Our customers stack light cardboard trays by hand at the end of their packing lines.
We need a palletizing cell with a collaborative arm that stands between two pallets and fills them in turn.

1. Volume: 200 cells a year.
2. Pallets: one EUR pallet, 1,200 × 800 × 144 mm, against each long side of the cell. The cell must sense whether each is there.
3. Trays: 400 × 200 mm, up to 80 mm high, flat closed tops, up to 4 kg each, picked two side by side, twelve to a layer. Stacks reach 1.8 m above the floor, pallet included.
4. Infeed: a conveyor at one short end. The pick point is 1,000 mm from the cell's middle and 800 mm high.
5. Arm: six axes, 10 kg at the tool face with the gripper counted in. Tool face to ISO 9409-1-50-4-M6.
6. Floor space: at most 1,600 × 800 mm. Mass: at most 320 kg.
7. Transport: by hand pallet truck, 540 mm over the forks.
8. Operation: screen, controls and emergency stop at the other short end, 1.0 to 1.4 m above the floor.
9. Supply: 230 V single phase, 16 A, and air at 6 bar.
10. Environment: dry hall, 5 to 35 °C, with cardboard dust.
11. Stops: trays stay held through an emergency stop or a power cut. A trapped person can be freed without mains power for at least 5 minutes.
12. Guarding: the site's own scanner or light curtain connects in two channels.
13. Maker: a machine builder with sheet-metal and machining shops. Tooling is limited to simple patterns and small two-part tools. Two fitters build each cell.

# The design

## What the far corner asks

Two trays side by side make a 400 × 400 mm pair, so a layer is three pairs by two. The base comes out 650 mm wide and the column stands 15 mm off the middle. The farthest pair's centre is then √(415² + 925²) = 1,014 mm from the column.

The arm has a 620 mm upper arm and a 600 mm forearm. With the tool pointing down, the last axis lies 109 mm ahead of the wrist and 139 mm beside the base axis. The wrist must therefore reach √(1,014² − 139²) − 109 = 895 mm out. Straight, the arm covers 829 mm up or down at that distance. The cups hang 285 mm below the wrist.

- First layer: wrist at 144 + 80 + 285 = 509 mm.
- A pair carried 50 mm over a full stack: wrist at 1,800 + 50 + 80 + 285 = 2,215 mm.

A fixed shoulder could stand no higher than 509 + 829 = 1,338 mm and no lower than 2,215 − 829 = 1,386 mm. No fixed height works.

| Choice | Options | Result |
|---|---|---|
| Seventh axis | fixed column | fails by 48 mm, even with a straight arm |
| | horizontal slide | brings the far pairs nearer and would do, but leaves a long slot in the deck for dust to enter |
| | **lift, 400 mm** | shoulder at 1,066 to 1,466 mm; 1,167 of 1,220 mm used at the top |
| Joints | six different ones | six castings and six boards to keep |
| | **two sizes, three of each** | 600 of each size a year |

## Seven axes against their loads

| Axis | Asked | Available |
|---|---|---|
| Base | acceleration only | 280 Nm mean, 445 peak |
| Shoulder | about 279 Nm, 10 kg at full stretch | motor 3.6 × 120 × 0.8 = 345 Nm; reducer 280 mean |
| Elbow | (10 × 0.71 + 4.7) kg·m × 9.81 = 116 Nm | 220 Nm |
| Wrist 1 | 12.4 kg × 9.81 × 0.109 m = 13 Nm | 0.5 × 100 × 0.78 = 39 Nm |
| Wrist 2 | one tray left on: 4 × 9.81 × 0.1 = 4 Nm | 39 Nm |
| Wrist 3 | acceleration only | 39 Nm |
| Lift | about 715 N | 2.4 × 2π × 0.9 / 0.010 = 1,357 N |

The shoulder's reducer has no margin at full stretch. Its rating is a mean over the cycle, though, and the empty return asks only about 160 Nm. The size 32 unit is what a Ø150 joint holds. Its crossed rollers are rated for 580 Nm of tilt. The brake holds 5 × 120 = 600 Nm, twice the load.

Each joint is a T-shaped housing with a motor, strain wave reducer, brake and drive board on one hollow axis. The flange of one joint enters a socket in the next link. A dowel sets the angle and radial screws hold the flange.

The upper arm tube is Ø116 × 2.5 mm. At 279 Nm it sees 279,000 / 24,800 = 11 MPa. Its screwed ends have a further 4.3 mm of flange behind them.

## A lift that hides in its column

A 100 × 120 × 8 mm steel mast carries two size 20 rails with four blocks. The blocks on each rail are 180 mm apart, so 279 Nm puts 279 / 0.18 / 2 = 775 N on each. A 20 × 10 ball screw and a 750 W servo sit inside the column. The servo's 3.2 Nm brake faces 715 × 0.010 / 2π = 1.1 Nm.

Urethane buffers end the travel both ways. At full lift, 113 mm of column is still below the deck.

## Holding two trays through a power cut

Each tray gets four Ø38 bellows cups and its own ejector. Counting only Ø30 of each cup at −0.6 bar, four cups hold 4 × 707 × 0.06 = 170 N. A 4 kg tray lifted at 1 g asks 78 N. Leakage through cardboard must be tested.

The air supply valve keeps its last position and the suction valves are open without voltage, so a stop drops nothing while air pressure lasts.

## A narrow cabinet on a wide base

The cabinet is 384 mm wide. The base is wider, for two fork pockets of 250 × 120 mm. The outer beams stop the pallets and carry the pallet sensors at mid-length. The anchor ears leave 1,210 mm between them for a 1,200 mm pallet.

The base plate is 10 mm thick and weighs 64 kg. Doubling it would bring the cell to about 342 kg, over the limit.

The control tower stands at the end away from the conveyor. The arm therefore swings from pallet to pallet over the conveyor end.

| Pieces | Material | Process, and what it asks |
|---|---|---|
| Beams, plates, mast | S235 | sawn or laser cut, welded; rail seats milled after welding |
| Shell, doors | DC01, 2 mm; deck 3 mm | laser cut, bent, welded; no press tools |
| Column plates, top plate, nut bracket | 6061 | flat bar or plate, milled and drilled |
| Column covers | 304, 1.5 mm | laser cut, folded; four equal channels |
| Joint housings, elbow | A356 | sand cast round one core; walls of 3.5 mm and more |
| Foot, flanges, caps, hubs | 6061 | turned, then drilled |
| Rotor shafts | 42CrMo4 | turned, bearing seats ground |
| Arm tubes | 6061 | drawn tube, sawn; ends bonded and screwed |
| Gripper plate | 6061, 6 mm | laser cut |
| Hose clamps | PA6 | moulded in equal halves without slides; 1,600 halves a year |

Bought parts are the motors, reducers, brakes, bearings, seals, rails, screw, servo, chain, switchgear, controller, pneumatics, cups and screen.

## Wires inside, hose outside

One cable and one air hose rise through a chain beside the column. From the foot, 48 V, a 24 V core and a data pair run from board to board through the joints' hollow shafts. Grips at both ends of each tube keep all the twist inside it.

The air hose runs outside the arm in clamps. That makes it easy to change, but the base and the last wrist are set to half a turn for it. Between the two pallets' inner corners by the tower the base turns about 250°, so the hose needs more slack there than that setting allows for. Its loop at the foot must be longer and the base set to cover those 250°; the length has to be found on the arm, over the whole lift. The last wrist turns back as far as the base, so the pairs by the tower must be laid a quarter turn round: between them it then turns 250 − 2 × 90 = 70°, and keeps to its half turn.

## Build and service

1. Weld base, mast and shell, round the cut edges within reach to 0.5 mm, as a coat alone leaves them sharp, and then coat.
2. Bolt down the mast; fit rails, screw, servo and column.
3. Fit the switchgear, then lower the equipped shell over the column.
4. Fit top plate, chain and foot.
5. Build the joints on the bench, and join the arm outward from the foot.
6. Plug in the boards, close the caps, and fit the gripper.

For work on the servo, a shoulder screw in the mast props the column at 390 mm of lift. The side doors open only when the stack in front of them is gone.

## Check against the brief

- **Pallets sensed:** met, one sensor a side; at 65 mm above the floor it faces the pallet's middle block, which spans 22 to 100 mm.
- **Stack of 1.8 m, twelve trays a layer:** reach met by geometry at the farthest pair, at the bottom and the top of the stack. In the top layer the far row must be laid first: with the near row in place, the upper arm would touch it on the way to a far corner. The pairs by the tower, inner and far, are missed until the hose has its slack: even between the far ones the base turns 360° − 2 × atan(925 / 385) = 225°. The base's 250° of swing is then to be tested with the hose on.
- **Pick point:** met; the wrist needs 896 mm of reach there, at a height of 800 + 80 + 285 = 1,165 mm. From the lowered shoulder that is √(896² + 99²) = 901 of 1,220 mm.
- **10 kg at the tool face:** met at rest, with the shoulder at its reducer's mean rating at full stretch. In this cell the tool axis goes 1,005 mm out, not 1,329, which leaves at most 279 − 98.1 × 0.324 = 247 of 280 Nm. The cycle's mean with acceleration has to be worked out, and the speed set by it. The gripper takes 1.2 kg, which leaves 8.8 kg for 8 kg of trays.
- **Tool face:** met, four M6 on a 50 mm circle, with a Ø31.5 recess and a Ø6 dowel hole.
- **Floor space:** met, 1,392 × 696 mm over the air regulator and the anchor ears.
- **Mass:** met by estimate as drawn, 278 kg; the air reservoir and the hand drive may add 42 kg at most.
- **Pallet truck:** met only with the pallet sensors' leads removed. They cross the pockets under the plate, where the forks press, so the sensors are fitted after the cell is set down. The forks have 5 mm on each side.
- **Controls:** met, about 1.15 to 1.23 m.
- **Supply:** not shown yet; with the arm supply, the lift drive and the 24 V supply all at their limits, about 3.5 kVA is 15 A, too near 16 A for an estimate. Their input currents must be added up with their power factors, and the controller's power limit lowered if the sum is over. The ejectors are rated at the full 6 bar, so the pressure drop on the way to them must be worked out too, and the hose widened if need be.
- **Dust, and 5 to 35 °C:** to be tested. Doors close on foam, the fan has filters, and a wiper closes the gap round the column.
- **Trays held in a stop:** missed if a power cut stops the site's compressor too and the line runs empty; else to be tested. The air line needs a reservoir with a drain, behind a check valve and ahead of the shut-off valve, so that this still vents the cell. Ejectors that blow all the time take 140 l/min, at least 140 / 6 = 23 l of reservoir for each minute, so on the battery they must blow only when their vacuum falls. The leakage test then sets the size, which may cost floor space; the trays have to be taken off before the battery is spent.
- **Freeing a person:** missed for someone caught under the lift; else to be tested. A 3.4 Ah battery is nominally good for 3.4 × 24 / 300 × 60 = 16 minutes at 300 W, but 5 to 8 is likelier at that current and, with a fifth lost to age, 5 × 0.8 = 4 minutes. The battery therefore has 7.2 Ah: 4 × 7.2 / 3.4 is about 8 minutes when aged. On battery the arm yields to a hand; the lift doesn't move. Its screw needs a hand drive that raises the column; how it is reached, and turned against the brake, has to be worked out.
- **Volume and tooling:** sand patterns, two small two-part moulds and cutting dies for foam and gaskets are enough. Whether two fitters keep up with 200 cells a year is to be tested.
- **Site guarding:** met, a two-channel socket on the end wall. The safety software and its certification are still to be done. So is measuring the contact forces of arm and lift to ISO/TS 15066, which decides at what speed the arm is collaborative.
- **Also open:** the controller keeps arm, gripper and trays out of a zone round the column, which rises with it. The zone is to be tested on the first cell.

The model that follows doesn't have the hand drive, the air reservoir and the longer hose yet. Each holds up the release.

design.py (build123d, millimetres) builds the pieces and their assembly, and ends with product, the parts list, where each made piece names the folder of its shop programs. Its other words: bodies: what moves as one, the first standing still; joins: how the copies of a body hold; joints: a tree, each at 0 in the pose drawn; stops: copies that meet at the end of a range; loops: pins that close a linkage; couples: gears, screws, belts and cables; cables: drawn only; order: each copy with the way it comes from, and how far; show: about six seconds of the product at work; stands: false if it is held, hung or bolted down; mounted: what a wall, door or bench holds; yearly: how many are made in a year; spec: the ratings, loads, sizes and flows of such a product; drives: what moves each axis; tools: tool points with their payload. Part 1 of 5:

FILE: design.py
"""Two-pallet palletizing cell: a six-axis 10 kg arm with a suction frame, on a lifting column in a control cabinet.

The roller table, the pallets and the trays belong to the packing line.
"""
import math
from collections import defaultdict
from functools import cache

from build123d import *


# ---------------------------------------------------------------- fasteners and fits
PITCH = {2.5: 0.45, 3: 0.5, 4: 0.7, 5: 0.8, 6: 1, 8: 1.25, 10: 1.5, 12: 1.5, 16: 1.5, 18: 1, 20: 1.5}  # M12 to M20: gland and sensor threads
CLEAR = {2.5: 2.9, 3: 3.4, 4: 4.5, 5: 5.5, 6: 6.6, 8: 9, 10: 11}
HEAD = {2.5: 4.5, 3: 5.5, 4: 7, 5: 8.5, 6: 10, 8: 13, 10: 16}  # ISO 4762
KEY = {2.5: 2, 3: 2.5, 4: 3, 5: 4, 6: 5, 8: 6, 10: 8}
COUNTERBORE = {2.5: 5, 3: 6, 4: 8, 5: 10, 6: 11, 8: 14}
CLINCH = {4: (5.4, 7.9), 5: (6.4, 8.7)}  # self-clinching nuts: hole in the sheet, body
PILOT = 0.02  # off the radius of a centring spigot
SPIGOT_PLAY, DOWEL_OUT = 0.03, 4  # off the radius of a link's spigot, and how far its dowel stands out
DOWEL_FLOAT = 0.5  # each way along the slot of a dowel that only clocks a piece
PRESS = 0.015  # on the radius of a pressed seat
BOND = 0.03  # glue line
SUNK = 0.3  # a countersunk head under a round face


# ---------------------------------------------------------------- joint modules: z along the axis, output toward -z, branch toward +x
class LARGE:
    """Base, shoulder and elbow."""
    name = "Large"
    r, face, rear = 75, 90, 77  # barrel; output plane and cap seam from the branch's axis
    branch_r, branch, blend = 73, 90, 2.5
    band, band_t, band_grip, band_wall = 14.5, 1.5, 1, 2.5
    cap, cap_r, cap_wall, cap_round, cap_dish = 27, 69, 4, 4, 2
    cap_screw, cap_screw_r, cap_seat = (4, 20), 68, 10
    lip, lip_r, cap_land, pilot_wall = 16, 63, 1.5, 2
    wall, throat_r, rib = 4, 60, (1, 7)
    spigot_r, socket, ring_screw, ring_screws, ring_at, key, key_at = 65, 14, (5, 16), 10, 7.5, (6, 12), 5
    land_r, pocket_r, web, flange_rear, seal = 63, 56, -92, -82, 6
    out_ring, out_r, out_screw, out_screws, out_screw_r = (-84, -64), 55.5, (10, 20), 8, 27.5  # size 32 strain wave unit
    race, race_r, roller = -67, 61.3, 4.9  # its crossed rollers
    case, case_r, rim, bore_r = (-80, -40), 55, (-76, -62), 71
    rim_screw, rim_screws, rim_screw_r, shelf, shelf_r = (5, 25), 12, 66, -48, 57
    ratio, spline, pitch_r, recess_r = 120, -26, 40.6, 44
    plate, can_r, can_floor, can_rear, can_screw, can_screw_r = 5, 48, 25, 35, (4, 18), 51.5
    stator_r, stack, turns, rotor_r, rotor_bore = 45, (-11, 18), 6, 28.5, 16
    bearing, bearing_size, front_bearing, rear_bearing = "6805", (25, 37, 7), -22.5, 24
    tube_bearing, tube_bearing_size, gear_seal, motor_seal = "6703", (17, 23, 4), (22, 28, 4), (25, 32, 4)
    shaft_bore, flat, tube_r, tube_wall = 9.5, 0.8, 9, 2
    brake_r, brake_rear, brake_screw, brake_screw_r, lining_r, spacer_r = 47, 52, (4, 25), 41, 35, 31
    disc_r, track_r, neck_r, neck_screw = (13, 22.5), 18.4, 12.5, 79.5  # encoder discs with 32 pole pairs, poles 2 wide
    board_r, plug_r, plug, plug_hole, pole_pitch, bus_pitch = 52, 45, (6.2, 15), 4, 6.8, 6.8
    wire, spread, cable_r, post = 3.3, 2.8, 53, 16  # 4 mm2 in PTFE
    motor_lead, lead_pitch, lead_r, lead_slot, lead_slot_r = 3.3, 5.4, 40.5, (24, 10), 38
    heat_block, heat_r = (15, 20), 25.6
    chamfer = 0.5


class SMALL:
    """The three wrists."""
    name = "Small"
    r, face, rear = 45, 53, 46
    branch_r, branch, blend = 44, 56, 1
    band, band_t, band_grip, band_wall = 9.5, 1, 0.6, 1.6
    cap, cap_r, cap_wall, cap_round, cap_dish = 26, 41, 2, 2, 0.5
    cap_screw, cap_screw_r, cap_seat = (2.5, 16), 40.5, 10
    lip, lip_r, cap_land, pilot_wall = 10, 36.5, 1, 1.5
    wall, throat_r, rib = 3.5, 34, (4, 8)
    spigot_r, socket, ring_screw, ring_screws, ring_at, key, key_at = 38, 10, (3, 10), 8, 5.3, (5, 10), 4
    land_r, pocket_r, web, flange_rear, seal = 36, 32, -54, -47, 4
    out_ring, out_r, out_screw, out_screws, out_screw_r = (-48.5, -36), 19, (5, 12), 6, 13.5  # size 17 strain wave unit
    race, race_r, roller = -37, 31.5, 2.4  # its crossed rollers
    case, case_r, rim, bore_r = (-46, -23), 31.5, (-42, -36), 40
    rim_screw, rim_screws, rim_screw_r, shelf, shelf_r = (3, 12), 8, 36.5, -28, 33
    ratio, spline, pitch_r, recess_r = 100, -14, 21.6, 25
    plate, can_r, can_floor, can_rear, can_screw, can_screw_r = 3, 26.5, 19, 26, (2.5, 12), 29
    stator_r, stack, turns, rotor_r, rotor_bore = 25, (-2, 14), 4, 15.5, 10.5
    bearing, bearing_size, front_bearing, rear_bearing = "6803", (17, 26, 5), -11.5, 18
    tube_bearing, tube_bearing_size, gear_seal, motor_seal = "6700", (10, 15, 4), (14, 20, 3), (17, 23, 3)
    shaft_bore, flat, tube_r, tube_wall = 6, 0.5, 5.5, 1.5
    brake_r, brake_rear, brake_screw, brake_screw_r, lining_r, spacer_r = 23, 37, (3, 16), 19.5, 16, 19.5
    disc_r, track_r, neck_r, neck_screw = (8.3, 14.5), 11.2, 8.5, 54  # encoder discs with 32 pole pairs, poles 1.28 wide
    board_r, plug_r, plug, plug_hole, pole_pitch, bus_pitch = 32, 28.5, (3.6, 7), 1.8, 4.8, 3.4
    wire, spread, cable_r, post = 2.1, 1.8, 30, 6  # 1.5 mm2 in PTFE
    motor_lead, lead_pitch, lead_r, lead_slot, lead_slot_r = 1.5, 2.6, 21.5, (17, 6), 20.5
    heat_block, heat_r = (8, 12), 17.1
    chamfer = 0.3


GAP = 1  # between a housing and the link that it turns
GASKET_T, GASKET, CAP_PILOT, BOARD_T = 1, 0.8, 3.3, 1.6  # the gasket free and squeezed
CAN_SCREWS, THIRDS = 6, 60  # the board spacers start at 60 degrees
SPACERS, ENCODER_BOARD_T, MAGNET_T, SENSOR_H = (10, 6), 1, 1.2, 1.3  # a sensor with its air gap of 0.4
HUB_GRIP, HUB_LIP, HUB_SCREWS, SHIM = 4.5, 0.6, ((3, 6), (3, 3)), 1  # set screws of the rotor's and the output's hub
POWER_PLUGS = {"branch": 80, "motor": 218, "tube": 274}  # degrees round the board
SIGNAL_PLUGS = {"branch": (52, 3), "brake": (111, 2), "tube": (300, 3), "light": (328, 4)}  # degrees and poles
SIGNAL_PLUG, SIGNAL_PITCH, SIGNAL_IN, SIGNAL_WIRE, LINK_AT = (4.2, 7), 1.25, 5, 2, 340  # JST GH; three twisted wires
LEADS_AT, SENSOR_AT, SENSOR_PLUG = 152, 180, (2.9, 4, 4.3)  # degrees round the can and the board; JST SH
LIGHT_HOLE, LIGHT_HOLE_AT, LIGHT_LOOP = (8, 29), 190, (33, 67)  # diameter and radius, degrees; radius and height of the lead's slack
FILLER, PAD_T, PAD, SWITCH_H = 0.3, 3, 2.3, 1.1  # between rib and can; the thermal pad free, and squeezed on the bridge's switches
HOLDER_T, HOLDER_RIM, GRIP_LIP, BUSH_L = 1.5, 3.5, 0.7, 10
TRIO, BUSH_TURN = (160, 280, 40), -115  # degrees of plus, minus and the signal wires in a grip

# ---------------------------------------------------------------- links
UPPER_ARM, FOREARM, ELBOW_OFFSET = 620, 600, 60
SHOULDER_RISE, FOREARM_DROP = 28, 96.5  # degrees from level
FOOT_R, FOOT_H, FOOT_RIM, FOOT_SEAT, FOOT_BOLT_R, FOOT_GLAND = 93, 68, 10, 12, 83, 40
FOOT_DOWEL, FOOT_DOWEL_DEPTH = (8, 20), 9
UPPER_R, TUBE_LAP, TUBE_PLAY, TUBE_SCREWS, TUBE_SCREW_AT = 58, 26, 0.2, 6, 12
TUBE_WALL, LAP_WALL, TUBE_SCREW = 2.5, 4.5, (3, 8)
DISC_T, DISC_HOLE, DISC_SQUEEZE, DISC_IN = 12, 12, 1.5, 50  # foam discs that carry the wires in the tubes
SHOULDER_FLANGE, ELBOW_FLANGE = (45, 60, 110), (12, 30, 48)  # straight, cone, whole length
FORE_R, FORE_START, WRIST_FLANGE = SMALL.branch_r, 88, 14
ELBOW_THROAT, ELBOW_FULLNESS = 3, 0.68
ELBOW_OUTSIDE = (LARGE.branch_r, LARGE.branch_r, FORE_R, FORE_R)  # radii that steer the bend from the socket to the forearm
ELBOW_INSIDE = (LARGE.throat_r, 70, 41, FORE_R - TUBE_WALL - LAP_WALL)
CLAMP_WALL, CLAMP_W, CLAMP_SLIT, HOSE = 14, 22, 1, 8
MOULD_WALL, DRAFT, CLAMP_FLOORS = 2.5, 0.015, (3.5, 11)
TOOL_FLANGE, TOOL_CONE, TOOL_FLOOR, TOOL_SOCKET = 44, 33, 15, 19
TOOL_ROOM, TOOL_THREAD, TOOL_MODULE, TOOL_PLUG = 36, (12, 8), (30, 30, 14), (7, 5.5, 6)  # the plug passes the thread's core
ISO_R, ISO_BOLT_R, ISO_RECESS_R = 31.5, 25, 15.75  # ISO 9409-1-50-4-M6
STEM, STEM_R, STEM_FLANGE, STEM_SCREW_R = 100, 14, 8, 9
STEM_PILOT, STEM_DOWEL, STEM_DOWEL_DEPTH, STEM_BORE = (8, 5), (3, 10), 5, (22, 80)
FRAME, FRAME_T, FRAME_WINDOW, FRAME_WINDOW_AT, FRAME_SLOT = (275, 300), 6, (91, 125), (56, 78), (20, (104, 32), 119)
CUP_X, CUP_Y, CUP_R, CUP_DROP = 112, (68, 130), 19, 88
EJECTOR, EJECTOR_Y, EJECTOR_SCREW = (50, 56, 22), 99, 21

# ---------------------------------------------------------------- plinth and cabinet
HALF_L, HALF_W, CORNER, SHEET = 632, 192, 42, 2
BAR_T, BAR_W, BEAM, BEAM_WALL, BEAM_R, BEAM_Y, PLATE_T = 5, 150, (50, 120), 3, 6, 300, 10
PLINTH = BAR_T + BEAM[1] + PLATE_T
PLINTH_HALF_W = BEAM_Y + BEAM[0] / 2
ANCHOR, ANCHOR_EAR = (656, 320), (605, 680, 56)  # the ears' ends and width: a pallet stands between them, against the beam
DECK, DECK_T = 696, 3
TOWER_BACK, TOWER_FRONT_Z, SLOPE = 424, 1124, 30
SEAM = 1.5  # the sides end this far short of the corners, for the weld
DOOR_X, DOOR_Z, DOOR_GAP, DOOR_DEPTH = (92, 568), (161, 665), 2.5, 15
DOOR_HINGE, LATCH_IN, LATCH_UP = 147, 48, 145
FLAP_W, FLAP_Z, FLAP_HINGE = 276, (692, 1104), 82
HINGE_HOLE, HINGE_T, LATCH_D, LATCH_FLATS, HANDLE = 15, 6, 19, 16, (39, 10, 41)
STOP_DEPTH, STOP_OUT, STOP_LAP, FOAM = 19, 8, 14, (12, 6)  # the door squeezes the foam to 4
POST, POST_WALL, POST_HOLE, POST_X, POST_SCREWS = 30, 5, 7, 55, (180, 330, 482, 635)
SCREEN, SCREEN_CUT, SCREEN_UP, SCREEN_SCREW = (150, 210), (132, 178), 125, (60, 97)
CONTROLS = {"Start button": (143, 150), "Mode selector": (84, 150), "Emergency stop": (135, -146), "Reset button": (82, -146)}  # up the slope, toward the loaded side
CONTROL_HOLE, LEGEND = 22.3, (48, 30, 1)
LIGHT_OUT, LIGHT_Y, LIGHT_Z = 30, -88, 1170
DECK_PORT, DECK_PLUG, DECK_HOLE, DECK_GAP = (255, -150), (-405, 40), 50, 6
WIPER_LAP, WIPER_T, ARM_CABLE, CHAIN_LANE = 8, 2, 11, 10
FAN_AT, VENT_AT, FAN_SCREW = (-400, 560), (400, 300), 52.5
ISOLATOR_AT, MAINS_AT, AIR_AT, REGULATOR_AT = (70, 580), (70, 230), (-30, 470), (-118, 490)  # y and z on the rear end
LINE_SOCKETS = {"guard": (20, 370), "line": (-20, 370), "network": (-60, 370)}  # on the rear end
PANEL, PANEL_AT, PANEL_RETURN, RAIL_Z, RAIL_L = (420, 520), (360, 140), 40, (170, 410), 410
STAY_AT, STAY_L = (170, 500), HALF_W - PANEL_AT[1] - 2 * SHEET  # from the panel's top to the wall
PANEL_EARTH, REAR_EARTH, PLINTH_EARTH, STRAP_Z = (170, 280), (10, 500), (440, 0), 420
DUCT, DUCT_Y, PORT = (250, 40, 50), 135, 25
CONTROLLER, CONTROLLER_X, BATTERY, BATTERY_AT = (340, 260, 170), -380, (140, 110, 220), (500, -95)
AIR_PORT, AIR_THREAD, SHUT_OFF = (36, 40), (13.2, 8, 1.337), 36  # from the regulator's middle and from the wall; G1/4
SENSOR_X, SENSOR_PORT = 0, (-160, 165)  # the sensors face the middle block of a pallet, EN 13698-1

# ---------------------------------------------------------------- lift: x from the column's axis
COLUMN_X, COLUMN, COVER_T, COLUMN_Z, TOP_PLATE = 15, (230, 211), 1.5, (180, 888), (240, 220, 20)
STROKE, LEAD = 400, 10
MAST, MAST_WALL, MAST_R, MAST_X, MAST_TOP, MAST_FOOT, MAST_BOLT = (100, 120), 8, 16, -35, 880, (250, 210, 15), (108, 86)
MAST_Z = PLINTH + MAST_FOOT[2]
RAIL_SEAT, RAIL, RAIL_PITCH, BLOCK, BLOCK_HOLES, BLOCK_Z = 59, (20, 17.5, 700), 60, (44, 30, 77), (16, 18), (240, 420)  # size 20 profile rail
RAIL_HOLES = [MAST_TOP - RAIL[2] + 20 + k * RAIL_PITCH for k in range(12)]
SIDE_PLATE, SIDE_Y = (200, 15), RAIL_SEAT + BLOCK[1]
TOP_SCREWS, COVER_SCREW = (-70, 0, 70), (12, 60)
COVER_L = (COLUMN_Z[1] - COLUMN_Z[0] - 0.5) / 2  # the seam lies under the deck
COVER_Z = (COLUMN_Z[0], COLUMN_Z[1] - COVER_L)
SCREW_X, NUT_BORE, NUT_BRACKET, NUT_SCREWS, NUT_BOLT = 60, 37, (23, 100, 25), (40, 82), (20.4, 11.7)  # the nut floats 0.3 each way on its screws
BUFFER, BUFFER_Y, SUPPORT_Y = 30, (74, 36), 53
HEAD_Z = COLUMN_Z[0] + NUT_BRACKET[2] + BUFFER + STROKE
HEAD_H, HEAD_SCREWS, MOTOR_L, MOTOR_BOLT = 80, (15, 50), 160, 31.8
HEAD_PAD, PAD_Z, HEAD_DOWEL = MAST_X + MAST[0] / 2 - 1, (HEAD_Z - 1, HEAD_Z + HEAD_H + 31), (6, 30)  # milled after welding, like the rail seats
COUPLING_Z, CLAMP_Y, CLAMP_Z, KEYS = 35, 14, (5.5, 26.5), ((4, 12), (6, 14))  # the coupling's screws, and its DIN 6885 keys
PROP_LIFT, PROP_Y, PROP_HEAD, PROP_PARK = 390, -34, 18, (230, -80)
SWITCH_Y, MAST_PORTS, MAST_PORT_Y, SADDLE_X = 25, (170, 855), 28, -119
SERVO_SOCKET, SERVO_SWIVEL, SERVO_THREAD, SERVO_PLUG = (62, 105, 22), 15, (17, 8), (22, 52)  # out from the axis, above the flange, long; degrees from plumb
CHAIN_PITCH, CHAIN_W, CHAIN_H, CHAIN_BEND, CHAIN_X, CHAIN_Y, CHAIN_POST = 52, 74, 40, 36, 147, -150, 27
CHAIN_ANGLES = [0] * 13 + [CHAIN_BEND * k for k in (1, 2, 3, 4)] + [180] * 12
CHAIN_RISE = sum(CHAIN_PITCH * math.sin(math.radians(a)) for a in CHAIN_ANGLES)
BRACKET, BRACKET_X, BRACKET_SCREWS = (64, 82, 45, 3), 54, (20, 25)  # wide, out, down, thick; screws aside and down
BRACKET_Z = DECK + CHAIN_RISE

# ---------------------------------------------------------------- modelling helpers
X, Y, Z = Vector(1, 0, 0), Vector(0, 1, 0), Vector(0, 0, 1)
UP, DOWN = (Align.CENTER, Align.CENTER, Align.MIN), (Align.CENTER, Align.CENTER, Align.MAX)
FLIP = Rot(180, 0, 0)
CUT = Mode.SUBTRACT


def frame(origin, z, x):
    return Plane(origin=origin, z_dir=z, x_dir=x).location


def bolt_circle(r, count, z, start=0, flip=False):
    """Seats on a circle; each one's z points out of the hole."""
    return [Rot(0, 0, start + 360 * k / count) * Pos(r, 0, z) * (FLIP if flip else Location()) for k in range(count)]


def radial(r, count, z):
    return [Rot(0, 0, 360 * (k + 0.5) / count) * Pos(r, 0, z) * Rot(0, 90, 0) for k in range(count)]


def grid(xs, ys, z=0, flip=False):
    return [Pos(x, y, z) * (FLIP if flip else Location()) for x in xs for y in ys]


def both(value):
    return (-value, value)


def half_section(*corners):
    """Half of a round piece, from corners (r, z); a third number is a chamfer or, if negative, a fillet."""
    with BuildSketch(Plane.XZ) as sketch:
        Polygon(*[c[:2] for c in corners], align=None)
        for r, z, size in [c for c in corners if len(c) == 3]:
            corner = sketch.vertices().sort_by_distance((r, z, 0))[0]
            chamfer(corner, size) if size > 0 else fillet(corner, -size)
    return sketch.sketch


def ring_section(inner, outer, z0, z1):
    return half_section((inner, z0), (outer, z0), (outer, z1), (inner, z1))


def turned(section):
    with BuildPart() as part:
        revolve(section, Axis.Z)
    return part.part


def drill(seats, d, depth, above=0):
    with Locations(*[seat * Pos(0, 0, above) for seat in seats]):
        Cylinder(d / 2, depth + above, align=DOWN, mode=CUT)


def blind_tap(seats, d, depth):
    drill(seats, d, depth)
    drill(seats, round(d - PITCH[d], 1), depth + 3 * PITCH[d])


def dowel_slot(seat, d, depth):
    """Fits an ISO 2338 dowel across, and leaves it free along the seat's x, in line with what centres the piece."""
    with BuildSketch(Plane(seat)) as slot:
        SlotCenterToCenter(2 * DOWEL_FLOAT, d + 2 * PILOT)
    extrude(slot.sketch, -depth, mode=CUT)


def counterbore(seats, d, depth, above):
    """Clearance holes under seats for cap screws, with room for the heads above them."""
    drill(seats, CLEAR[d], depth)
    drill(seats, COUNTERBORE[d], 0, above)


def countersink(seats, d, depth, above=SUNK + 0.03):
    """For ISO 10642 heads that are level with the seats."""
    hole, rim = CLEAR[d] / 2, 1.12 * d + above
    tool = turned(half_section((0, above + 1), (rim, above + 1), (rim, above), (hole, above + hole - rim), (hole, -depth), (0, -depth)))
    with Locations(*seats):
        add(tool, mode=CUT)


def block(x, y, z, mode=Mode.ADD):
    """A box between pairs of coordinates."""
    with Locations(tuple(sum(pair) / 2 for pair in (x, y, z))):
        Box(*[abs(pair[1] - pair[0]) for pair in (x, y, z)], mode=mode)


def peg(seats, d, length):
    with Locations(*seats):
        Cylinder(d / 2, length, align=UP)


def hexagon(flats, z0, z1, mode=Mode.ADD):
    extrude(Pos(0, 0, z0) * Face(Wire.make_polygon([(Rot(0, 0, 60 * k) * Pos(flats / math.sqrt(3), 0)).position for k in range(6)])), z1 - z0, dir=Z, mode=mode)


def flange(a, b, t, angle, length, rise=(0, 0)):
    """Bends a flange up from the edge a-b of a sheet that lies to the edge's left, inside radius t; rise lengthens its far end past a and b."""
    a, b = Vector(*a), Vector(*b)
    along, width = (b - a).normalized(), (b - a).length
    out, axis = along.cross(Z), Axis(a + Z * 2 * t, -along)
    revolve(Face(Wire.make_polygon([a, b, b + Z * t, a + Z * t])), axis, angle)
    leg = Face(Wire.make_polygon([a, a + out * length - along * rise[0], a + out * length + along * (width + rise[1]), b])).rotate(axis, angle)
    extrude(leg, t, dir=Z.rotate(Axis((0, 0, 0), -along), angle))


# ---------------------------------------------------------------- joint modules
def socket_seats(j, bare=False):
    """The radial screws of a socket whose mouth is at z = 0 and faces +z. Foot and tool flange are bare: they have no band, and show the heads."""
    return radial(j.branch_r - (0 if bare else j.band_t) - SUNK, j.ring_screws, -j.ring_at)


def key_seat(j):
    """The dowel that clocks a spigot; it stands out into the socket's slot."""
    return frame((j.spigot_r, 0, -j.key_at), X, Y)


def slot_depth(j):
    return j.key_at + j.key[0] / 2 + 0.5


def cut_key_slot(j, mouth=Location()):
    with Locations(mouth * Pos(j.spigot_r - 1, 0)):
        Box(j.branch_r - j.spigot_r + 2, j.key[0] + 2 * PILOT, slot_depth(j), align=(Align.MIN, Align.CENTER, Align.MAX), mode=CUT)


def socket_corners(j):
    """A bare socket's section, from its floor over the mouth."""
    return (j.spigot_r, -j.socket), (j.spigot_r, 0, j.chamfer), (j.branch_r, 0, j.chamfer)


def cut_socket(j, mouth):
    seat = j.branch_r - j.band_t
    revolve(mouth * half_section((0, -j.socket), (j.spigot_r, -j.socket), (j.spigot_r, -j.chamfer), (j.spigot_r + j.chamfer, 0), (0, 0)), Axis.Z.located(mouth), mode=CUT)
    revolve(mouth * ring_section(seat, j.branch_r + 4, -j.band, 0), Axis.Z.located(mouth), mode=CUT)
    countersink([mouth * s for s in socket_seats(j)], j.ring_screw[0], seat - j.spigot_r + 1)
    cut_key_slot(j, mouth)


def branch_mouth(j):
    return frame((j.branch, 0, 0), X, Z)


@cache
def housing_skin(j, stock=0):
    with BuildPart() as part:
        with Locations((0, 0, GAP - j.face - stock)):
            Cylinder(j.r, j.face - GAP + j.rear + 2 * stock, align=UP, rotation=(0, 0, 180))
        with BuildSketch(Plane.YZ):
            Circle(j.branch_r)
        extrude(amount=j.branch + stock)
        fillet([e for e in part.edges() if e.geom_type not in (GeomType.LINE, GeomType.CIRCLE)], j.blend)
    return part.part


@cache
def rib_sector(j, *corners):
    """Two thirds of a turn, open toward the branch."""
    with BuildPart() as part:
        revolve(half_section(*corners), Axis.Z)
        block((j.can_r / 2, j.r), both(j.r), both(j.rear), CUT)
    return part.part


@cache
def housing_room(j, stock=0, reach=0):
    """The inside of a housing; with stock and reach, its sand core with the prints. A rib takes the motor's heat from the can to the skin."""
    inner, lip, front, rear = j.r - j.wall, j.rear - j.lip, GAP - j.face - reach, j.rear + reach
    with BuildPart() as part:
        revolve(half_section((0, front), (j.bore_r - stock, front), (j.bore_r - stock, j.rim[1] - stock, -stock)[:3 if stock else 2], (j.shelf_r, j.rim[1] - stock), (j.shelf_r, j.shelf),
                             (inner, j.shelf, -3), (inner, lip, -3), (j.lip_r - stock, lip), (j.lip_r - stock, rear), (0, rear)), Axis.Z)
        for r, length in ((j.branch_r - j.wall - 0.5, j.branch - j.socket - j.wall - 1), (j.throat_r, j.branch + reach)):  # the branch, and the hole in its socket's floor
            with BuildSketch(Plane.YZ):
                Circle(r)
                with Locations((0, j.shelf + 4)):
                    Rectangle(3 * j.r, j.r, align=(Align.CENTER, Align.MAX), mode=CUT)
            extrude(amount=length)
        (low, high), bore = j.rib, j.can_r + FILLER - stock
        add(rib_sector(j, (bore, low), (inner, low, -2), (inner, low - 3), (j.r, low - 3), (j.r, high + 3), (inner, high + 3), (inner, high, -2), (bore, high)), mode=CUT)
        block((j.lip_r + 0.5, j.branch), both(1.5 * j.cap_screw[0]), (lip, j.rear), CUT)  # a boss keeps the cap's screw over the branch blind
    return part.part


@cache
def make_gap_filler(j):
    (low, high), bore = j.rib, j.can_r + FILLER
    return rib_sector(j, (j.can_r, low), (bore, low), (bore, high), (j.can_r, high))


@cache
def make_housing(j):
    with BuildPart() as part:
        add(housing_skin(j))
        add(housing_room(j), mode=CUT)
        for r, z, way in ((j.bore_r, GAP - j.face, 1), (j.lip_r, j.rear, -1)):  # lead-ins for the seal and the cap
            revolve(half_section((r - 1, z), (r + j.chamfer, z), (r, z + way * j.chamfer), (r - 1, z + way * j.chamfer)), Axis.Z, mode=CUT)
        cut_socket(j, branch_mouth(j))
        drill(rim_seats(j, j.rim[1]), j.rim_screw[0], j.shelf - j.rim[1] + 2)
        blind_tap(bolt_circle(j.cap_screw_r, 3, j.rear), j.cap_screw[0], j.cap_screw[1] - j.cap_seat + 1)
    return part.part


def rim_seats(j, z):
    return bolt_circle(j.rim_screw_r, j.rim_screws, z, 180 / j.rim_screws, flip=True)


def cap_section(j):
    """The land beside the pilot seats on the housing, and leaves the gasket its room."""
    pilot, inner, land, face = j.lip_r - 0.1, j.lip_r - j.pilot_wall, j.lip_r + j.cap_land, j.cap_r - 1.5 * j.cap_round
    return half_section((0, j.cap - j.cap_wall), (inner, j.cap - j.cap_wall, -2), (inner, -CAP_PILOT), (pilot, -CAP_PILOT, j.chamfer), (pilot, -GASKET), (land, -GASKET), (land, 0),
                        (j.r, 0), (j.r, 4), (j.cap_r, j.cap, -j.cap_round), (face, j.cap), (face - 2 * j.cap_dish, j.cap - j.cap_dish), (0, j.cap - j.cap_dish))


def cap_seats(j):
    """One stands toward the branch."""
    return bolt_circle(j.cap_screw_r, 3, j.cap_seat)


@cache
def make_cap(j):
    with BuildPart() as part:
        revolve(cap_section(j), Axis.Z)
        counterbore(cap_seats(j), j.cap_screw[0], j.cap_seat, j.cap)
        with Locations(*cap_seats(j)):
            Box(j.r - j.cap_screw_r, COUNTERBORE[j.cap_screw[0]], j.cap, align=(Align.MIN, Align.CENTER, Align.MIN), mode=CUT)
    return part.part


@cache
def make_light_cap():
    with BuildPart() as part:
        add(make_cap(SMALL))
        drill(bolt_circle(LIGHT_HOLE[1], 1, SMALL.cap, LIGHT_HOLE_AT), LIGHT_HOLE[0], SMALL.cap_wall + 1)  # passes the lead's plug
    return part.part


@cache
def make_gasket(j):
    with BuildPart() as part:
        with BuildSketch():
            Circle(j.r - 0.3)
            Circle(j.lip_r + j.cap_land + 0.2, mode=CUT)
            with PolarLocations(j.cap_screw_r, 3):
                Circle(CLEAR[j.cap_screw[0]] / 2, mode=CUT)
        extrude(amount=GASKET_T)
    return part.part


def band_bore(j):
    return j.branch_r - j.band_t - j.band_grip


@cache
def make_band(j):
    """Covers a socket's screws. It is drawn as cut, 1.4 % under its seat; stretched on, it lies between two shoulders."""
    return turned(ring_section(band_bore(j), band_bore(j) + j.band_wall, -j.band, 0))


def tube_seat_r(j):
    """The cable tube's turned ends."""
    return j.tube_bearing_size[0] / 2


def output_flange_section(j):
    end, bore, c = -j.face - j.socket, tube_seat_r(j), j.chamfer
    return half_section((bore, j.web), (j.pocket_r, j.web, -1), (j.pocket_r, end), (j.spigot_r - SPIGOT_PLAY, end, c), (j.spigot_r - SPIGOT_PLAY, GAP / 2 - j.face), (j.land_r, GAP / 2 - j.face),
                        (j.land_r, j.flange_rear, c), (j.out_r + PILOT, j.flange_rear, c), (j.out_r + PILOT, j.out_ring[0]), (bore, j.out_ring[0], 0.2))


def output_seats(j, z):
    return bolt_circle(j.out_screw_r, j.out_screws, z, flip=True)


@cache
def make_output_flange(j):
    with BuildPart() as part:
        revolve(output_flange_section(j), Axis.Z)
        drill(output_seats(j, j.web), CLEAR[j.out_screw[0]], j.out_ring[0] - j.web)
        drill(radial(j.spigot_r, j.ring_screws, -j.face - j.ring_at), j.ring_screw[0], j.spigot_r - j.pocket_r + 1)
        drill([Pos(0, 0, -j.face) * key_seat(j)], j.key[0], j.spigot_r - j.pocket_r + 1)
    return part.part


def can_seats(j, z):
    return bolt_circle(j.can_screw_r, CAN_SCREWS, z)


def bearing_plate_section(j):
    _, outside, width = j.bearing_size
    back, boss, top, shoulder = j.spline + j.plate, j.spline - 1, j.front_bearing + width, j.motor_seal[1] / 2
    return half_section((shoulder, boss), (j.recess_r - PILOT, boss, 0.3), (j.recess_r - PILOT, j.spline), (j.case_r, j.spline), (j.case_r, back), (j.stator_r - PILOT, back),
                        (j.stator_r - PILOT, back + 2, 0.3), (outside / 2 + 3, back + 2), (outside / 2 + 3, top), (outside / 2, top, 0.3), (outside / 2, j.front_bearing), (shoulder, j.front_bearing))


@cache
def make_bearing_plate(j):
    with BuildPart() as part:
        revolve(bearing_plate_section(j), Axis.Z)
        drill(can_seats(j, j.spline + j.plate), CLEAR[j.can_screw[0]], j.plate)
    return part.part


def motor_can_section(j):
    _, outside, width = j.bearing_size
    front, shim, shoulder = j.spline + j.plate, j.rear_bearing + width + SHIM, 0.45 * outside
    return half_section((j.stator_r, front, j.chamfer), (j.case_r, front), (j.case_r, front + j.plate), (j.can_r, front + j.plate), (j.can_r, j.can_rear, j.chamfer), (shoulder, j.can_rear),
                        (shoulder, shim), (outside / 2, shim), (outside / 2, j.can_floor, 0.3), (j.stator_r - 0.7, j.can_floor), (j.stator_r - 0.7, j.stack[1]), (j.stator_r, j.stack[1]))


def brake_seats(j, z):
    return bolt_circle(j.brake_screw_r, 3, z)


def lead_seat(r, aside=0, z=0):
    """Where the leads of motor, winding sensor and brake come up, side by side."""
    return Rot(0, 0, LEADS_AT) * Pos(r, aside, z)


@cache
def make_motor_can(j):
    """The stator goes in with its plugs on: they pass the slot in the floor."""
    with BuildPart() as part:
        revolve(motor_can_section(j), Axis.Z)
        drill(can_seats(j, j.spline + 2 * j.plate), CLEAR[j.can_screw[0]], j.plate)
        drill(brake_seats(j, j.can_rear), j.brake_screw[0], j.can_rear - j.can_floor)
        with BuildSketch(Plane.XY.offset(j.can_floor)):
            with Locations(lead_seat(j.lead_slot_r)):
                SlotOverall(*j.lead_slot, rotation=90)
        extrude(amount=j.can_rear - j.can_floor, mode=CUT)
    return part.part


def hub_z(j):
    return j.brake_rear + 0.5


def encoder_z(j):
    return j.brake_rear + SPACERS[0]


def magnet_z(j):
    """The undersides of the rotor's disc, below the encoder board, and of the output's, above it."""
    return encoder_z(j) - SENSOR_H - MAGNET_T, encoder_z(j) + ENCODER_BOARD_T + SENSOR_H


def board_z(j):
    return encoder_z(j) + ENCODER_BOARD_T + SPACERS[1]


def board_seats(j, z):
    return bolt_circle(j.spacer_r, 3, z, THIRDS)


def end_r(j):
    """The shaft's ends, under the wave generator and the brake's hub."""
    return j.bearing_size[0] / 2 - 0.5


def ground_seats(j):
    """Radius, start and end of the nose that runs in the gear's seal, and of the two k5 seats."""
    seat = j.bearing_size[0] / 2 + 0.005
    return ((j.gear_seal[0] / 2, j.out_ring[1] - j.gear_seal[2] - 1, j.case[1]),
            (seat, j.spline - 1, j.front_bearing + j.bearing_size[2]), (seat, j.rear_bearing, j.can_rear + 1))


def shaft_flats(j):
    """Distance of the flats from the axis, and each pair's run from its open end to its shoulder."""
    return end_r(j) - j.flat - BOND, (j.case[1], j.spline - 2), (hub_z(j) + HUB_GRIP - 0.3, j.can_rear + 2)


def flatted_bore(j, z0, z1):
    with BuildSketch(Plane.XY.offset(z0)) as sketch:
        Circle(end_r(j))
        Rectangle(3 * end_r(j), 2 * (end_r(j) - j.flat), mode=Mode.INTERSECT)
    return extrude(sketch.sketch, z1 - z0, mode=Mode.PRIVATE)


def rotor_shaft_section(j, stock=0):
    bore, _, width = j.bearing_size
    (nose, front, _), (seat, *_), _ = ground_seats(j)
    nose, seat, shoulder, end, c = nose + stock, seat + stock, bore / 2 + 1.3, end_r(j) - BOND, 0.3
    rear, collar, top = shaft_flats(j)[2][0], j.stack[0] - 1, j.stack[1] + 1
    return half_section((j.shaft_bore, front), (nose, front, 0.5), (nose, j.case[1]), (end, j.case[1], c), (end, j.spline - 2), (seat, j.spline - 1), (seat, j.front_bearing + width),
                        (shoulder, j.front_bearing + width), (shoulder, collar - 2), (j.rotor_bore + 1.5, collar - 2), (j.rotor_bore + 1.5, collar), (j.rotor_bore - BOND, collar),
                        (j.rotor_bore - BOND, top, c), (shoulder, top), (shoulder, j.rear_bearing), (seat, j.rear_bearing), (seat, j.can_rear + 1), (end, j.can_rear + 2), (end, rear, c), (j.shaft_bore, rear))


@cache
def make_rotor_shaft(j):
    flat, *runs = shaft_flats(j)
    with BuildPart() as part:
        revolve(rotor_shaft_section(j), Axis.Z)
        for ends in runs:
            for way in both(1):
                block(both(end_r(j)), (way * flat, way * end_r(j)), ends, CUT)
    return part.part


def tube_bore(j):
    return 2 * (j.tube_r - j.tube_wall)


def cable_tube_section(j):
    """Pressed into the output flange up to its shoulder; its far end runs in a bearing in the rotor's hub."""
    bore, seat, end = tube_bore(j) / 2, tube_seat_r(j), j.neck_screw + 2.5
    return half_section((bore, j.web, 0.4), (seat + PRESS, j.web, 0.3), (seat + PRESS, j.out_ring[0]), (j.tube_r, j.out_ring[0]), (j.tube_r, hub_z(j) + HUB_GRIP - 1),
                        (seat - 0.005, hub_z(j) + HUB_GRIP - 1), (seat - 0.005, end, 0.3), (bore, end, 0.4))


@cache
def make_cable_tube(j):
    return turned(cable_tube_section(j))


def rotor_hub_section(j):
    _, outside, width = j.tube_bearing_size
    (pilot, rim), low, disc = j.disc_r, hub_z(j), magnet_z(j)[0]
    step, lip = low + HUB_GRIP, low + HUB_GRIP + width
    return half_section((end_r(j), low, 0.3), (rim, low, 0.3), (rim, disc), (pilot - BOND, disc), (pilot - BOND, lip + HUB_LIP, 0.3), (0.45 * outside, lip + HUB_LIP), (0.45 * outside, lip),
                        (outside / 2, lip), (outside / 2, step, 0.3), (end_r(j), step))


def rotor_hub_seats(j, r):
    return radial(r, 2, hub_z(j) + HUB_GRIP / 2)


@cache
def make_rotor_hub(j):
    """Carries the rotor's encoder disc and the cable tube's bearing; two set screws hold it on the shaft's flats."""
    with BuildPart() as part:
        revolve(rotor_hub_section(j), Axis.Z)
        drill(rotor_hub_seats(j, j.disc_r[1]), HUB_SCREWS[0][0], j.disc_r[1] - end_r(j) + 1)
    return part.part


def output_hub_section(j):
    (pilot, rim), low, bore, mouth = j.disc_r, magnet_z(j)[1], tube_seat_r(j) + 0.01, tube_bore(j) / 2
    disc, lip, top = low + MAGNET_T, j.neck_screw + 3, j.neck_screw + 5.5
    return half_section((bore, low, 0.3), (pilot - BOND, low, 0.3), (pilot - BOND, disc), (rim, disc), (rim, disc + 1.2), (j.neck_r, disc + 1.2), (j.neck_r, top, 0.5), (mouth, top, -2), (mouth, lip), (bore, lip))


def output_hub_seats(j, r):
    return radial(r, 4, j.neck_screw)[:2]


@cache
def make_output_hub(j):
    """Carries the output's encoder disc, and rounds the tube's mouth for the wires. It is set to the air gap with a feeler."""
    with BuildPart() as part:
        revolve(output_hub_section(j), Axis.Z)
        drill(output_hub_seats(j, j.neck_r), HUB_SCREWS[1][0], j.neck_r - tube_seat_r(j) + 1)
    return part.part


def lead_notch(j):
    return round(4 * j.lead_pitch + 3)


def board_notches(j):
    """Angle, radius and width of the notches that the leads come up through."""
    return (0, j.cable_r - 1, round(2 * j.wire) + 4), (LEADS_AT, j.board_r - 1, lead_notch(j))


def power_pitch(j, use):
    return j.pole_pitch if use == "motor" else j.bus_pitch


def power_poles(j, use):
    """The pins of a socket: the phases, or plus and minus. Toward its tube the large board has a hole for a second plus, behind the wrists' fuse."""
    count = 3 if use == "motor" or (use, j) == ("tube", LARGE) else 2
    return [Rot(0, 0, POWER_PLUGS[use]) * Pos(j.plug_r, (k - (count - 1) / 2) * power_pitch(j, use)) for k in range(count)]


def signal_socket(j, use):
    return Rot(0, 0, SIGNAL_PLUGS[use][0]) * Pos(j.board_r - SIGNAL_IN, 0)


def sensor_socket(j):
    return Rot(0, 0, SENSOR_AT) * Pos(j.board_r - SIGNAL_IN, 0)


def board_link(j):
    return Rot(0, 0, LINK_AT) * Pos(j.spacer_r, 0)


@cache
def make_drive_board(j):
    with BuildPart() as part:
        with BuildSketch():
            Circle(j.board_r)
            Circle(j.neck_r + 1, mode=CUT)
            for angle, r, width in board_notches(j):
                with PolarLocations(r + 1, 1, angle):
                    RectangleRounded(10, width, 1.5, mode=CUT)
            with Locations(*board_seats(j, 0)):
                Circle(1.6, mode=CUT)
            with Locations(*[pole for use in POWER_PLUGS for pole in power_poles(j, use)]):
                Circle(j.plug_hole / 2, mode=CUT)
        extrude(amount=BOARD_T)
    return part.part


@cache
def make_encoder_board(j):
    """One sensor on each face, each over its own disc; a disc's fine poles don't reach through to the other."""
    with BuildPart() as part:
        with BuildSketch():
            Circle(j.spacer_r + 5)
            Circle(j.tube_r + 1, mode=CUT)
            with Locations(*board_seats(j, 0)):
                Circle(1.6, mode=CUT)
        extrude(amount=ENCODER_BOARD_T)
    return part.part


def heat_seat(j):
    """Over the bridge's six switches."""
    return Rot(0, 0, POWER_PLUGS["motor"]) * Pos(j.heat_r, 0)


def heat_block_h(j):
    return j.rear + GASKET + j.cap - j.cap_wall - board_z(j) - BOARD_T - SWITCH_H - PAD


@cache
def make_heat_block(j):
    """Leads the bridge's heat from a soft pad to the cap. It is bonded in a jig, with thermal epoxy, to a spot that is left uncoated."""
    with BuildPart() as part:
        Box(*j.heat_block, heat_block_h(j), align=UP)
    return part.part


@cache
def make_wire_holder(j):
    """A spider over the board. The bus plugs pass its square hole, and the wire grip goes in after them; a nick clears the heat block."""
    deep, wide = j.heat_block
    with BuildPart() as part:
        with BuildSketch():
            Circle(0.7 * tube_bore(j) + HOLDER_RIM)
            with PolarLocations(j.spacer_r / 2, 3, THIRDS):
                SlotCenterToCenter(j.spacer_r, 2 * HOLDER_RIM)
            with Locations(heat_seat(j)):
                RectangleRounded(deep + 2, wide + 2, 1, mode=CUT)
            RectangleRounded(tube_bore(j), tube_bore(j), 1, mode=CUT)
            with Locations(*board_seats(j, 0)):
                Circle(CLEAR[3] / 2, mode=CUT)
        extrude(amount=HOLDER_T)
    return part.part


# bought parts of a joint
@cache
def make_thermal_pad(j):
    with BuildPart() as part:
        Box(*j.heat_block, PAD_T, align=UP)
    return part.part


def wire_holes(j, wire, top, depth):
    for angle, d in zip(TRIO, (wire, wire, SIGNAL_WIRE)):
        drill(bolt_circle(j.spread, 1, top, angle), d, depth)


@cache
def make_wire_grip(j, wire):
    """Holds the bus still over the tube's mouth, and clear of the turning hub. Drawn as stretched round its wires, without its slits"""
    with BuildPart() as part:
        for side, low, high in ((tube_bore(j) + 0.4, 0, HOLDER_T), (tube_bore(j) + 2.4, -GRIP_LIP, 0), (tube_bore(j) + 2.4, HOLDER_T, HOLDER_T + GRIP_LIP)):
            with BuildSketch(Plane.XY.offset(low)):
                RectangleRounded(side, side, 1.2)
            extrude(amount=high - low)
        wire_holes(j, wire, HOLDER_T + GRIP_LIP, HOLDER_T + 2 * GRIP_LIP)
    return part.part


@cache
def make_tube_bush(j, wire):
    """Grips the bus in the tube's other mouth and turns with it, so that all twist lies inside the tube. Drawn like the wire grip"""
    neck, rim = 1.04 * tube_bore(j) / 2, tube_bore(j) / 2 + 2
    with BuildPart() as part:
        revolve(half_section((0, -1), (rim, -1), (rim, 0), (neck, 0), (neck, BUSH_L, 0.8), (0, BUSH_L)), Axis.Z)
        wire_holes(j, wire, BUSH_L, BUSH_L + 1)
    return part.part


@cache
def make_reducer_case(j):
    with BuildPart() as part:
        revolve(half_section((j.out_r + 0.05, j.case[0]), (j.race_r, j.case[0]), (j.race_r, j.rim[0]), (j.bore_r - PILOT, j.rim[0]), (j.bore_r - PILOT, j.rim[1], j.chamfer), (j.case_r, j.rim[1]),
                             (j.case_r, j.case[1]), (j.recess_r, j.case[1]), (j.recess_r, j.race + 0.5), (j.out_r + 0.05, j.race + 0.5)), Axis.Z)
        revolve(roller_section(j, 0.05), Axis.Z, mode=CUT)
        drill(rim_seats(j, j.rim[0]), CLEAR[j.rim_screw[0]], j.rim[1] - j.rim[0])
    return part.part


def roller_section(j, play=0):
    """The square path of the crossed rollers."""
    z, half = (j.case[0] + j.race) / 2, j.roller + play
    return half_section((j.out_r - half, z), (j.out_r, z - half), (j.out_r + half, z), (j.out_r, z + half))


@cache
def make_output_ring(j):
    (front, rear), bore, boss = j.out_ring, j.gear_seal[1] / 2, 0.6 * j.pitch_r
    with BuildPart() as part:
        revolve(half_section((bore, front), (j.out_r, front), (j.out_r, j.race), (boss, j.race), (boss, rear), (bore, rear)), Axis.Z)
        revolve(roller_section(j), Axis.Z)
        drill(output_seats(j, j.out_ring[0]), j.out_screw[0], output_thread(j))
    return part.part


def output_thread(j):
    return j.web + j.out_screw[1] - j.out_ring[0] + 2


@cache
def make_circular_spline(j):
    with BuildPart() as part:
        revolve(half_section((j.pitch_r + 0.3, j.case[1]), (j.case_r, j.case[1]), (j.case_r, j.spline), (j.recess_r, j.spline), (j.recess_r, j.spline - 1.5), (j.pitch_r + 0.3, j.spline - 1.5)), Axis.Z)
        drill(can_seats(j, j.spline), j.can_screw[0], j.spline - j.case[1])
    return part.part


@cache
def make_flexspline(j):
    floor, bore, boss, wall = j.out_ring[1], j.gear_seal[0] / 2 + 1, 0.6 * j.pitch_r, 0.7
    return turned(half_section((bore, floor), (boss, floor), (boss, floor + 1), (j.pitch_r, floor + 1), (j.pitch_r, j.spline - 2), (j.pitch_r - wall, j.spline - 2),
                               (j.pitch_r - wall, floor + 1 + wall), (boss, floor + 1 + wall), (boss, floor + 4), (bore, floor + 4)))


@cache
def make_wave_generator(j):
    """An oval cam in its thin bearing."""
    with BuildPart() as part:
        with BuildSketch(Plane.XY.offset(j.case[1])):
            Ellipse(j.pitch_r - 0.75, j.pitch_r - 1.4)
        extrude(amount=j.spline - 2 - j.case[1])
        add(flatted_bore(j, j.case[1], j.spline), mode=CUT)
    return part.part


@cache
def make_stator(j):
    with BuildPart() as part:
        with BuildSketch(Plane.XY.offset(j.stack[0])):
            Circle(j.stator_r - BOND)
            Circle(j.rotor_r + 0.5, mode=CUT)
            with PolarLocations(j.rotor_r + 0.5, 18):
                Rectangle(3, j.rotor_r / 14, mode=CUT)
        extrude(amount=j.stack[1] - j.stack[0])
        revolve(ring_section(j.rotor_r + 3, j.stator_r - 1.5, j.stack[0] - j.turns, j.stack[1] + j.turns), Axis.Z)
    return part.part

@cache
def make_rotor(j):
    with BuildPart() as part:
        with BuildSketch(Plane.XY.offset(j.stack[0] - 1)):
            Circle(j.rotor_r)
            Circle(j.rotor_bore, mode=CUT)
            with PolarLocations(j.rotor_r, 16):
                Rectangle(4, 1, mode=CUT)
        extrude(amount=j.stack[1] - j.stack[0] + 2)
    return part.part


def ball_path(bore, outside, width, play=0):
    with BuildSketch(Plane.XZ) as sketch:
        with Locations((bore / 2 + 0.27 * (outside - bore), width / 2)):
            Circle(0.14 * (outside - bore) + play)
    return sketch.sketch


@cache
def make_inner_ring(bore, outside, width):
    with BuildPart() as part:
        land = bore / 2 + 0.16 * (outside - bore)
        revolve(half_section((bore / 2, 0, 0.25), (land, 0), (land, width), (bore / 2, width, 0.25)), Axis.Z)
        revolve(ball_path(bore, outside, width, 0.03), Axis.Z, mode=CUT)
    return part.part


@cache
def make_outer_ring(bore, outside, width):
    shield, land = bore / 2 + 0.18 * (outside - bore), 0.445 * outside
    with BuildPart() as part:
        revolve(half_section((shield, 0.3), (land, 0.3), (land, 0), (outside / 2, 0, 0.25), (outside / 2, width, 0.25), (land, width), (land, width - 0.3), (shield, width - 0.3)), Axis.Z)
        revolve(ball_path(bore, outside, width), Axis.Z)
    return part.part


@cache
def make_shim(j):
    """Chosen for an end float of 0.02 to 0.05, so that the two bearings take the wave generator's thrust, one each way."""
    outside = j.bearing_size[1]
    return turned(ring_section(0.45 * outside, outside / 2 - 0.1, 0, SHIM))


def disc_z(j):
    return j.can_rear + 4


def hub_flats(j):
    return 2 * end_r(j) + 3


@cache
def make_brake(j):
    with BuildPart() as part:
        revolve(ring_section(0.62 * hub_flats(j), j.brake_r, j.can_rear, j.brake_rear), Axis.Z)
        revolve(ring_section(0, j.lining_r + 0.5, disc_z(j) - 0.1, disc_z(j) + 2.1), Axis.Z, mode=CUT)
        drill(brake_seats(j, j.brake_rear), CLEAR[j.brake_screw[0]], j.brake_rear - j.can_rear)
        drill(board_seats(j, j.brake_rear), 3, 6)
        with Locations(lead_seat(j.lining_r + 3, z=j.can_rear)):
            Box(j.brake_r, lead_notch(j), j.brake_rear - j.can_rear, align=(Align.MIN, Align.CENTER, Align.MIN), mode=CUT)
    return part.part


@cache
def make_brake_hub(j):
    """Held on the flats between the shaft's shoulder and the rotor's hub."""
    with BuildPart() as part:
        hexagon(hub_flats(j), j.can_rear + 2, hub_z(j))
        add(flatted_bore(j, j.can_rear, hub_z(j)), mode=CUT)
    return part.part


@cache
def make_brake_disc(j):
    """Slides on the hub's hexagon, so that the springs press it between both faces and not on the bearings."""
    z = disc_z(j)
    with BuildPart() as part:
        peg([Pos(0, 0, z)], 2 * j.lining_r, 2)
        hexagon(hub_flats(j) + 0.06, z, z + 2, CUT)
    return part.part


@cache
def make_encoder_disc(j):
    return turned(ring_section(*j.disc_r, 0, MAGNET_T))


@cache
def make_lip_seal(bore, outside, width):
    """As it is before fitting; open toward +z."""
    shaft, seat, wall = bore / 2, outside / 2, width / 5
    return turned(half_section((seat + 0.15, 0), (seat + 0.15, width), (seat - wall, width), (seat - wall, wall), (shaft + wall, wall),
                               (shaft + wall, width - 1), (shaft - 0.3, width - 1), (shaft + 0.3, 1), (shaft + 0.8, 0)))


def shaft_seal(j):
    return 2 * j.land_r, 2 * j.bore_r, j.seal


@cache
def make_spacer(length):
    with BuildPart() as part:
        hexagon(5.5, 0, length)
        peg([FLIP], 3, 5)
        drill([Pos(0, 0, length)], 3, 4.5)
    return part.part


@cache
def make_power_plug(j, poles, pitch):
    """One end is round and the other bevelled, so that it goes in one way only; a latch on its side holds it. With two poles it passes the cable tube beside the signal wires.

    Drawn in one with its soldered socket
    """
    thick, high = j.plug
    long = (poles - 1) * pitch + thick
    side = [(thick / 2, 0), (thick / 2, thick / 4 - long / 2), (thick / 4, -long / 2)]
    with BuildPart() as part:
        with BuildSketch():
            SlotOverall(long, thick, rotation=90)
            Polygon(*side[::-1], *[(-x, y) for x, y in side], align=None)
        extrude(amount=high)
        with BuildSketch(Plane.XZ):
            Polygon((0, 0), (0.6 * thick, 0), (0.6 * thick, high / 2), (0.72 * thick, 0.8 * high), (0.72 * thick, high), (0, high), align=None)
        extrude(amount=thick / 4, both=True)
        peg(grid([0], [(k - (poles - 1) / 2) * pitch for k in range(poles)], flip=True), j.plug_hole - 0.2, BOARD_T + 2)
    return part.part


@cache
def make_sensor_plug():
    """Of another series than the brake's, so that the two can't be swapped; drawn in one with its soldered socket"""
    with BuildPart() as part:
        Box(*SENSOR_PLUG, align=UP)
    return part.part


@cache
def make_signal_plug(poles):
    """Keyed and latched; drawn in one with its soldered socket"""
    deep, high = SIGNAL_PLUG
    with BuildPart() as part:
        Box(deep, (poles + 1) * SIGNAL_PITCH + 2, 4, align=UP)
        Box(deep, (poles + 1) * SIGNAL_PITCH, high, align=UP)
    return part.part


@cache
def make_board_link():
    """Header and socket, drawn in one"""
    with BuildPart() as part:
        Box(3.4, 6.8, SPACERS[1], align=UP)
    return part.part


# ---------------------------------------------------------------- links
def foot_section():
    j = LARGE
    return half_section((j.throat_r, -FOOT_H), (j.throat_r, -j.socket), *socket_corners(j), (j.branch_r, FOOT_RIM + 13 - FOOT_H, -18), (FOOT_R, FOOT_RIM - FOOT_H, -4), (FOOT_R, -FOOT_H, 0.5))


def foot_seats(z):
    return bolt_circle(FOOT_BOLT_R, 4, z, 45)


FOOT_PORT = frame((LARGE.branch_r, 0, FOOT_GLAND - FOOT_H), X, Y)
FOOT_HOLE, FOOT_SLOT = bolt_circle(FOOT_BOLT_R, 2, -FOOT_H, flip=True)  # one dowel places the arm, the other clocks it


@cache
def make_foot():
    with BuildPart() as part:
        revolve(foot_section(), Axis.Z)
        counterbore(foot_seats(FOOT_SEAT - FOOT_H), 8, FOOT_SEAT, FOOT_H / 2)
        drill([FOOT_HOLE], FOOT_DOWEL[0], FOOT_DOWEL_DEPTH)
        dowel_slot(FOOT_SLOT, FOOT_DOWEL[0], FOOT_DOWEL_DEPTH)
        countersink(socket_seats(LARGE, bare=True), LARGE.ring_screw[0], 9)
        cut_key_slot(LARGE)
        drill([FOOT_PORT], 20, 15, 4)
    return part.part


def link_flange_section(j, tube_r, straight, cone, length):
    """A spigot for a housing's socket below z = 0, and one for the tube above."""
    lap, wide, bore = tube_r - TUBE_WALL - TUBE_PLAY, j.spigot_r - j.ring_screw[0] - 2, tube_r - TUBE_WALL - LAP_WALL
    body = [(j.branch_r, straight, -20), (tube_r, straight + cone, -20)] if straight + cone < length else []
    inside = [(bore, length - 2), (wide, straight + 0.65 * cone)] if body else [(bore, 7), (wide, 3)]
    return half_section((wide, 1 - j.socket), (j.spigot_r - SPIGOT_PLAY, 1 - j.socket, j.chamfer), (j.spigot_r - SPIGOT_PLAY, 0), (j.branch_r, 0), *body, (tube_r, length),
                        (lap, length), (lap, length + TUBE_LAP, 1), (bore, length + TUBE_LAP), *inside)


def link_flange(j, tube_r, straight, cone, length):
    with BuildPart() as part:
        revolve(link_flange_section(j, tube_r, straight, cone, length), Axis.Z)
        drill(radial(j.spigot_r, j.ring_screws, -j.ring_at), j.ring_screw[0], 8)
        drill([key_seat(j)], j.key[0], 8)
        drill(radial(tube_r - TUBE_WALL, TUBE_SCREWS, length + TUBE_SCREW_AT), TUBE_SCREW[0], LAP_WALL + 1.5)
    return part.part


@cache
def make_shoulder_flange():
    return link_flange(LARGE, UPPER_R, *SHOULDER_FLANGE)


@cache
def make_elbow_flange():
    return link_flange(LARGE, UPPER_R, *ELBOW_FLANGE)


@cache
def make_wrist_flange():
    return link_flange(SMALL, FORE_R, WRIST_FLANGE, 0, WRIST_FLANGE)


UPPER_TUBE = UPPER_ARM - 2 * LARGE.branch - SHOULDER_FLANGE[2] - ELBOW_FLANGE[2]
FORE_TUBE = FOREARM - FORE_START - SMALL.branch - WRIST_FLANGE


def tube_seats(r, z):
    return radial(r - SUNK, TUBE_SCREWS, z)


@cache
def make_link_tube(r, length):
    with BuildPart() as part:
        revolve(ring_section(r - TUBE_WALL, r, 0, length), Axis.Z)
        countersink(tube_seats(r, TUBE_SCREW_AT) + tube_seats(r, length - TUBE_SCREW_AT), TUBE_SCREW[0], TUBE_WALL + 1)
    return part.part


@cache
def make_foam_disc(r):
    """Carries the bus in the middle of a tube; the plugs are pushed through it."""
    with BuildPart() as part:
        with BuildSketch():
            Circle(r - TUBE_WALL + DISC_SQUEEZE)
            Circle(DISC_HOLE / 2, mode=CUT)
        extrude(amount=DISC_T)
    return part.part


FORE_SEAT = frame((FORE_START, 0, -ELBOW_OFFSET), X, Z)


def elbow_sweep(radii):
    """A bend that narrows from the socket's circle to the forearm's and leaves both square to their planes, in four smooth quarters."""
    x_end, z_start = LARGE.branch_r + ELBOW_THROAT, FORE_R + ELBOW_THROAT - ELBOW_OFFSET

    def meridian(angle, reach):
        c, s = reach * math.cos(math.radians(angle)), reach * math.sin(math.radians(angle))
        (x0, x1), (z2, z3) = [r * c for r in radii[:2]], [r * c - ELBOW_OFFSET for r in radii[2:]]
        corners = ((x0, z_start), (x1, z_start + ELBOW_FULLNESS * (z2 - z_start)), (x_end + ELBOW_FULLNESS * (x1 - x_end), z2), (x_end, z3))
        return [(x, r * s, z) for (x, z), r in zip(corners, radii)]

    root = math.sqrt(2)
    quarters = [Face.make_bezier_surface([meridian(a - 45, 1), meridian(a, root), meridian(a + 45, 1)], [[1] * 4, [1 / root] * 4, [1] * 4]) for a in (0, 90, 180, 270)]
    rims = [e for face in quarters for e in face.edges()]
    ends = [Face(Wire([e for e in rims if all(abs(tuple(e @ t)[axis] - level) < 1e-6 for t in (0, 0.5, 1))])) for axis, level in ((2, z_start), (0, x_end))]
    return Solid(Shell(quarters + ends)).fix()


@cache
def elbow_body(radii, mouth, end):
    """The sweep with its straight ends, which reach to z = mouth and x = end."""
    with BuildPart() as part:
        add(elbow_sweep(radii))
        flats = part.faces().filter_by(GeomType.PLANE)
        top, side = flats.sort_by(Axis.Z)[-1], flats.sort_by(Axis.X)[-1]
        extrude(top, mouth - top.center().Z, dir=Z)
        extrude(side, end - side.center().X, dir=X)
    return part.part


@cache
def make_elbow():
    lap = FORE_R - TUBE_WALL - TUBE_PLAY
    with BuildPart() as part:
        add(elbow_body(ELBOW_OUTSIDE, 0, FORE_START + TUBE_LAP))
        add(elbow_body(ELBOW_INSIDE, 1, FORE_START + TUBE_LAP + 1), mode=CUT)
        cut_socket(LARGE, Location())
        revolve(FORE_SEAT * half_section((lap, 0), (FORE_R + 1, 0), (FORE_R + 1, TUBE_LAP), (lap - 1, TUBE_LAP), (lap, TUBE_LAP - 1)), Axis.Z.located(FORE_SEAT), mode=CUT)
        drill([FORE_SEAT * s for s in radial(FORE_R - TUBE_WALL, TUBE_SCREWS, TUBE_SCREW_AT)], TUBE_SCREW[0], LAP_WALL + 1.5)
    return part.part


def clamp_seat(r):
    return frame((hose_r(r), CLAMP_FLOORS[0], 0), Y, X)


def hose_r(r):
    return r + CLAMP_WALL / 2 - 0.5


def drafted_cut(x, y, d, length, way=Y):
    """Wider toward its far end."""
    with Locations(frame((x, y, 0), way, X)):
        Cone(d / 2, d / 2 + length * DRAFT, length, align=UP, mode=CUT)


@cache
def clamp_skin(r):
    outer, half = r + CLAMP_WALL, CLAMP_W / 2
    with BuildPart() as part:
        revolve(half_section((0, -half), (outer, -half, 2), (outer, half, 2), (0, half)), Axis.Z)
        with BuildSketch(Plane.YZ):
            Polygon((CLAMP_SLIT / 2, -half), (outer + 1, outer * DRAFT - half), (outer + 1, half - outer * DRAFT), (CLAMP_SLIT / 2, half), align=None)
        extrude(amount=outer + 1, both=True, mode=Mode.INTERSECT)
        drafted_cut(hose_r(r), CLAMP_FLOORS[0], 7.4, r)
        drafted_cut(-hose_r(r), CLAMP_FLOORS[1], 4, r)
    return part.part
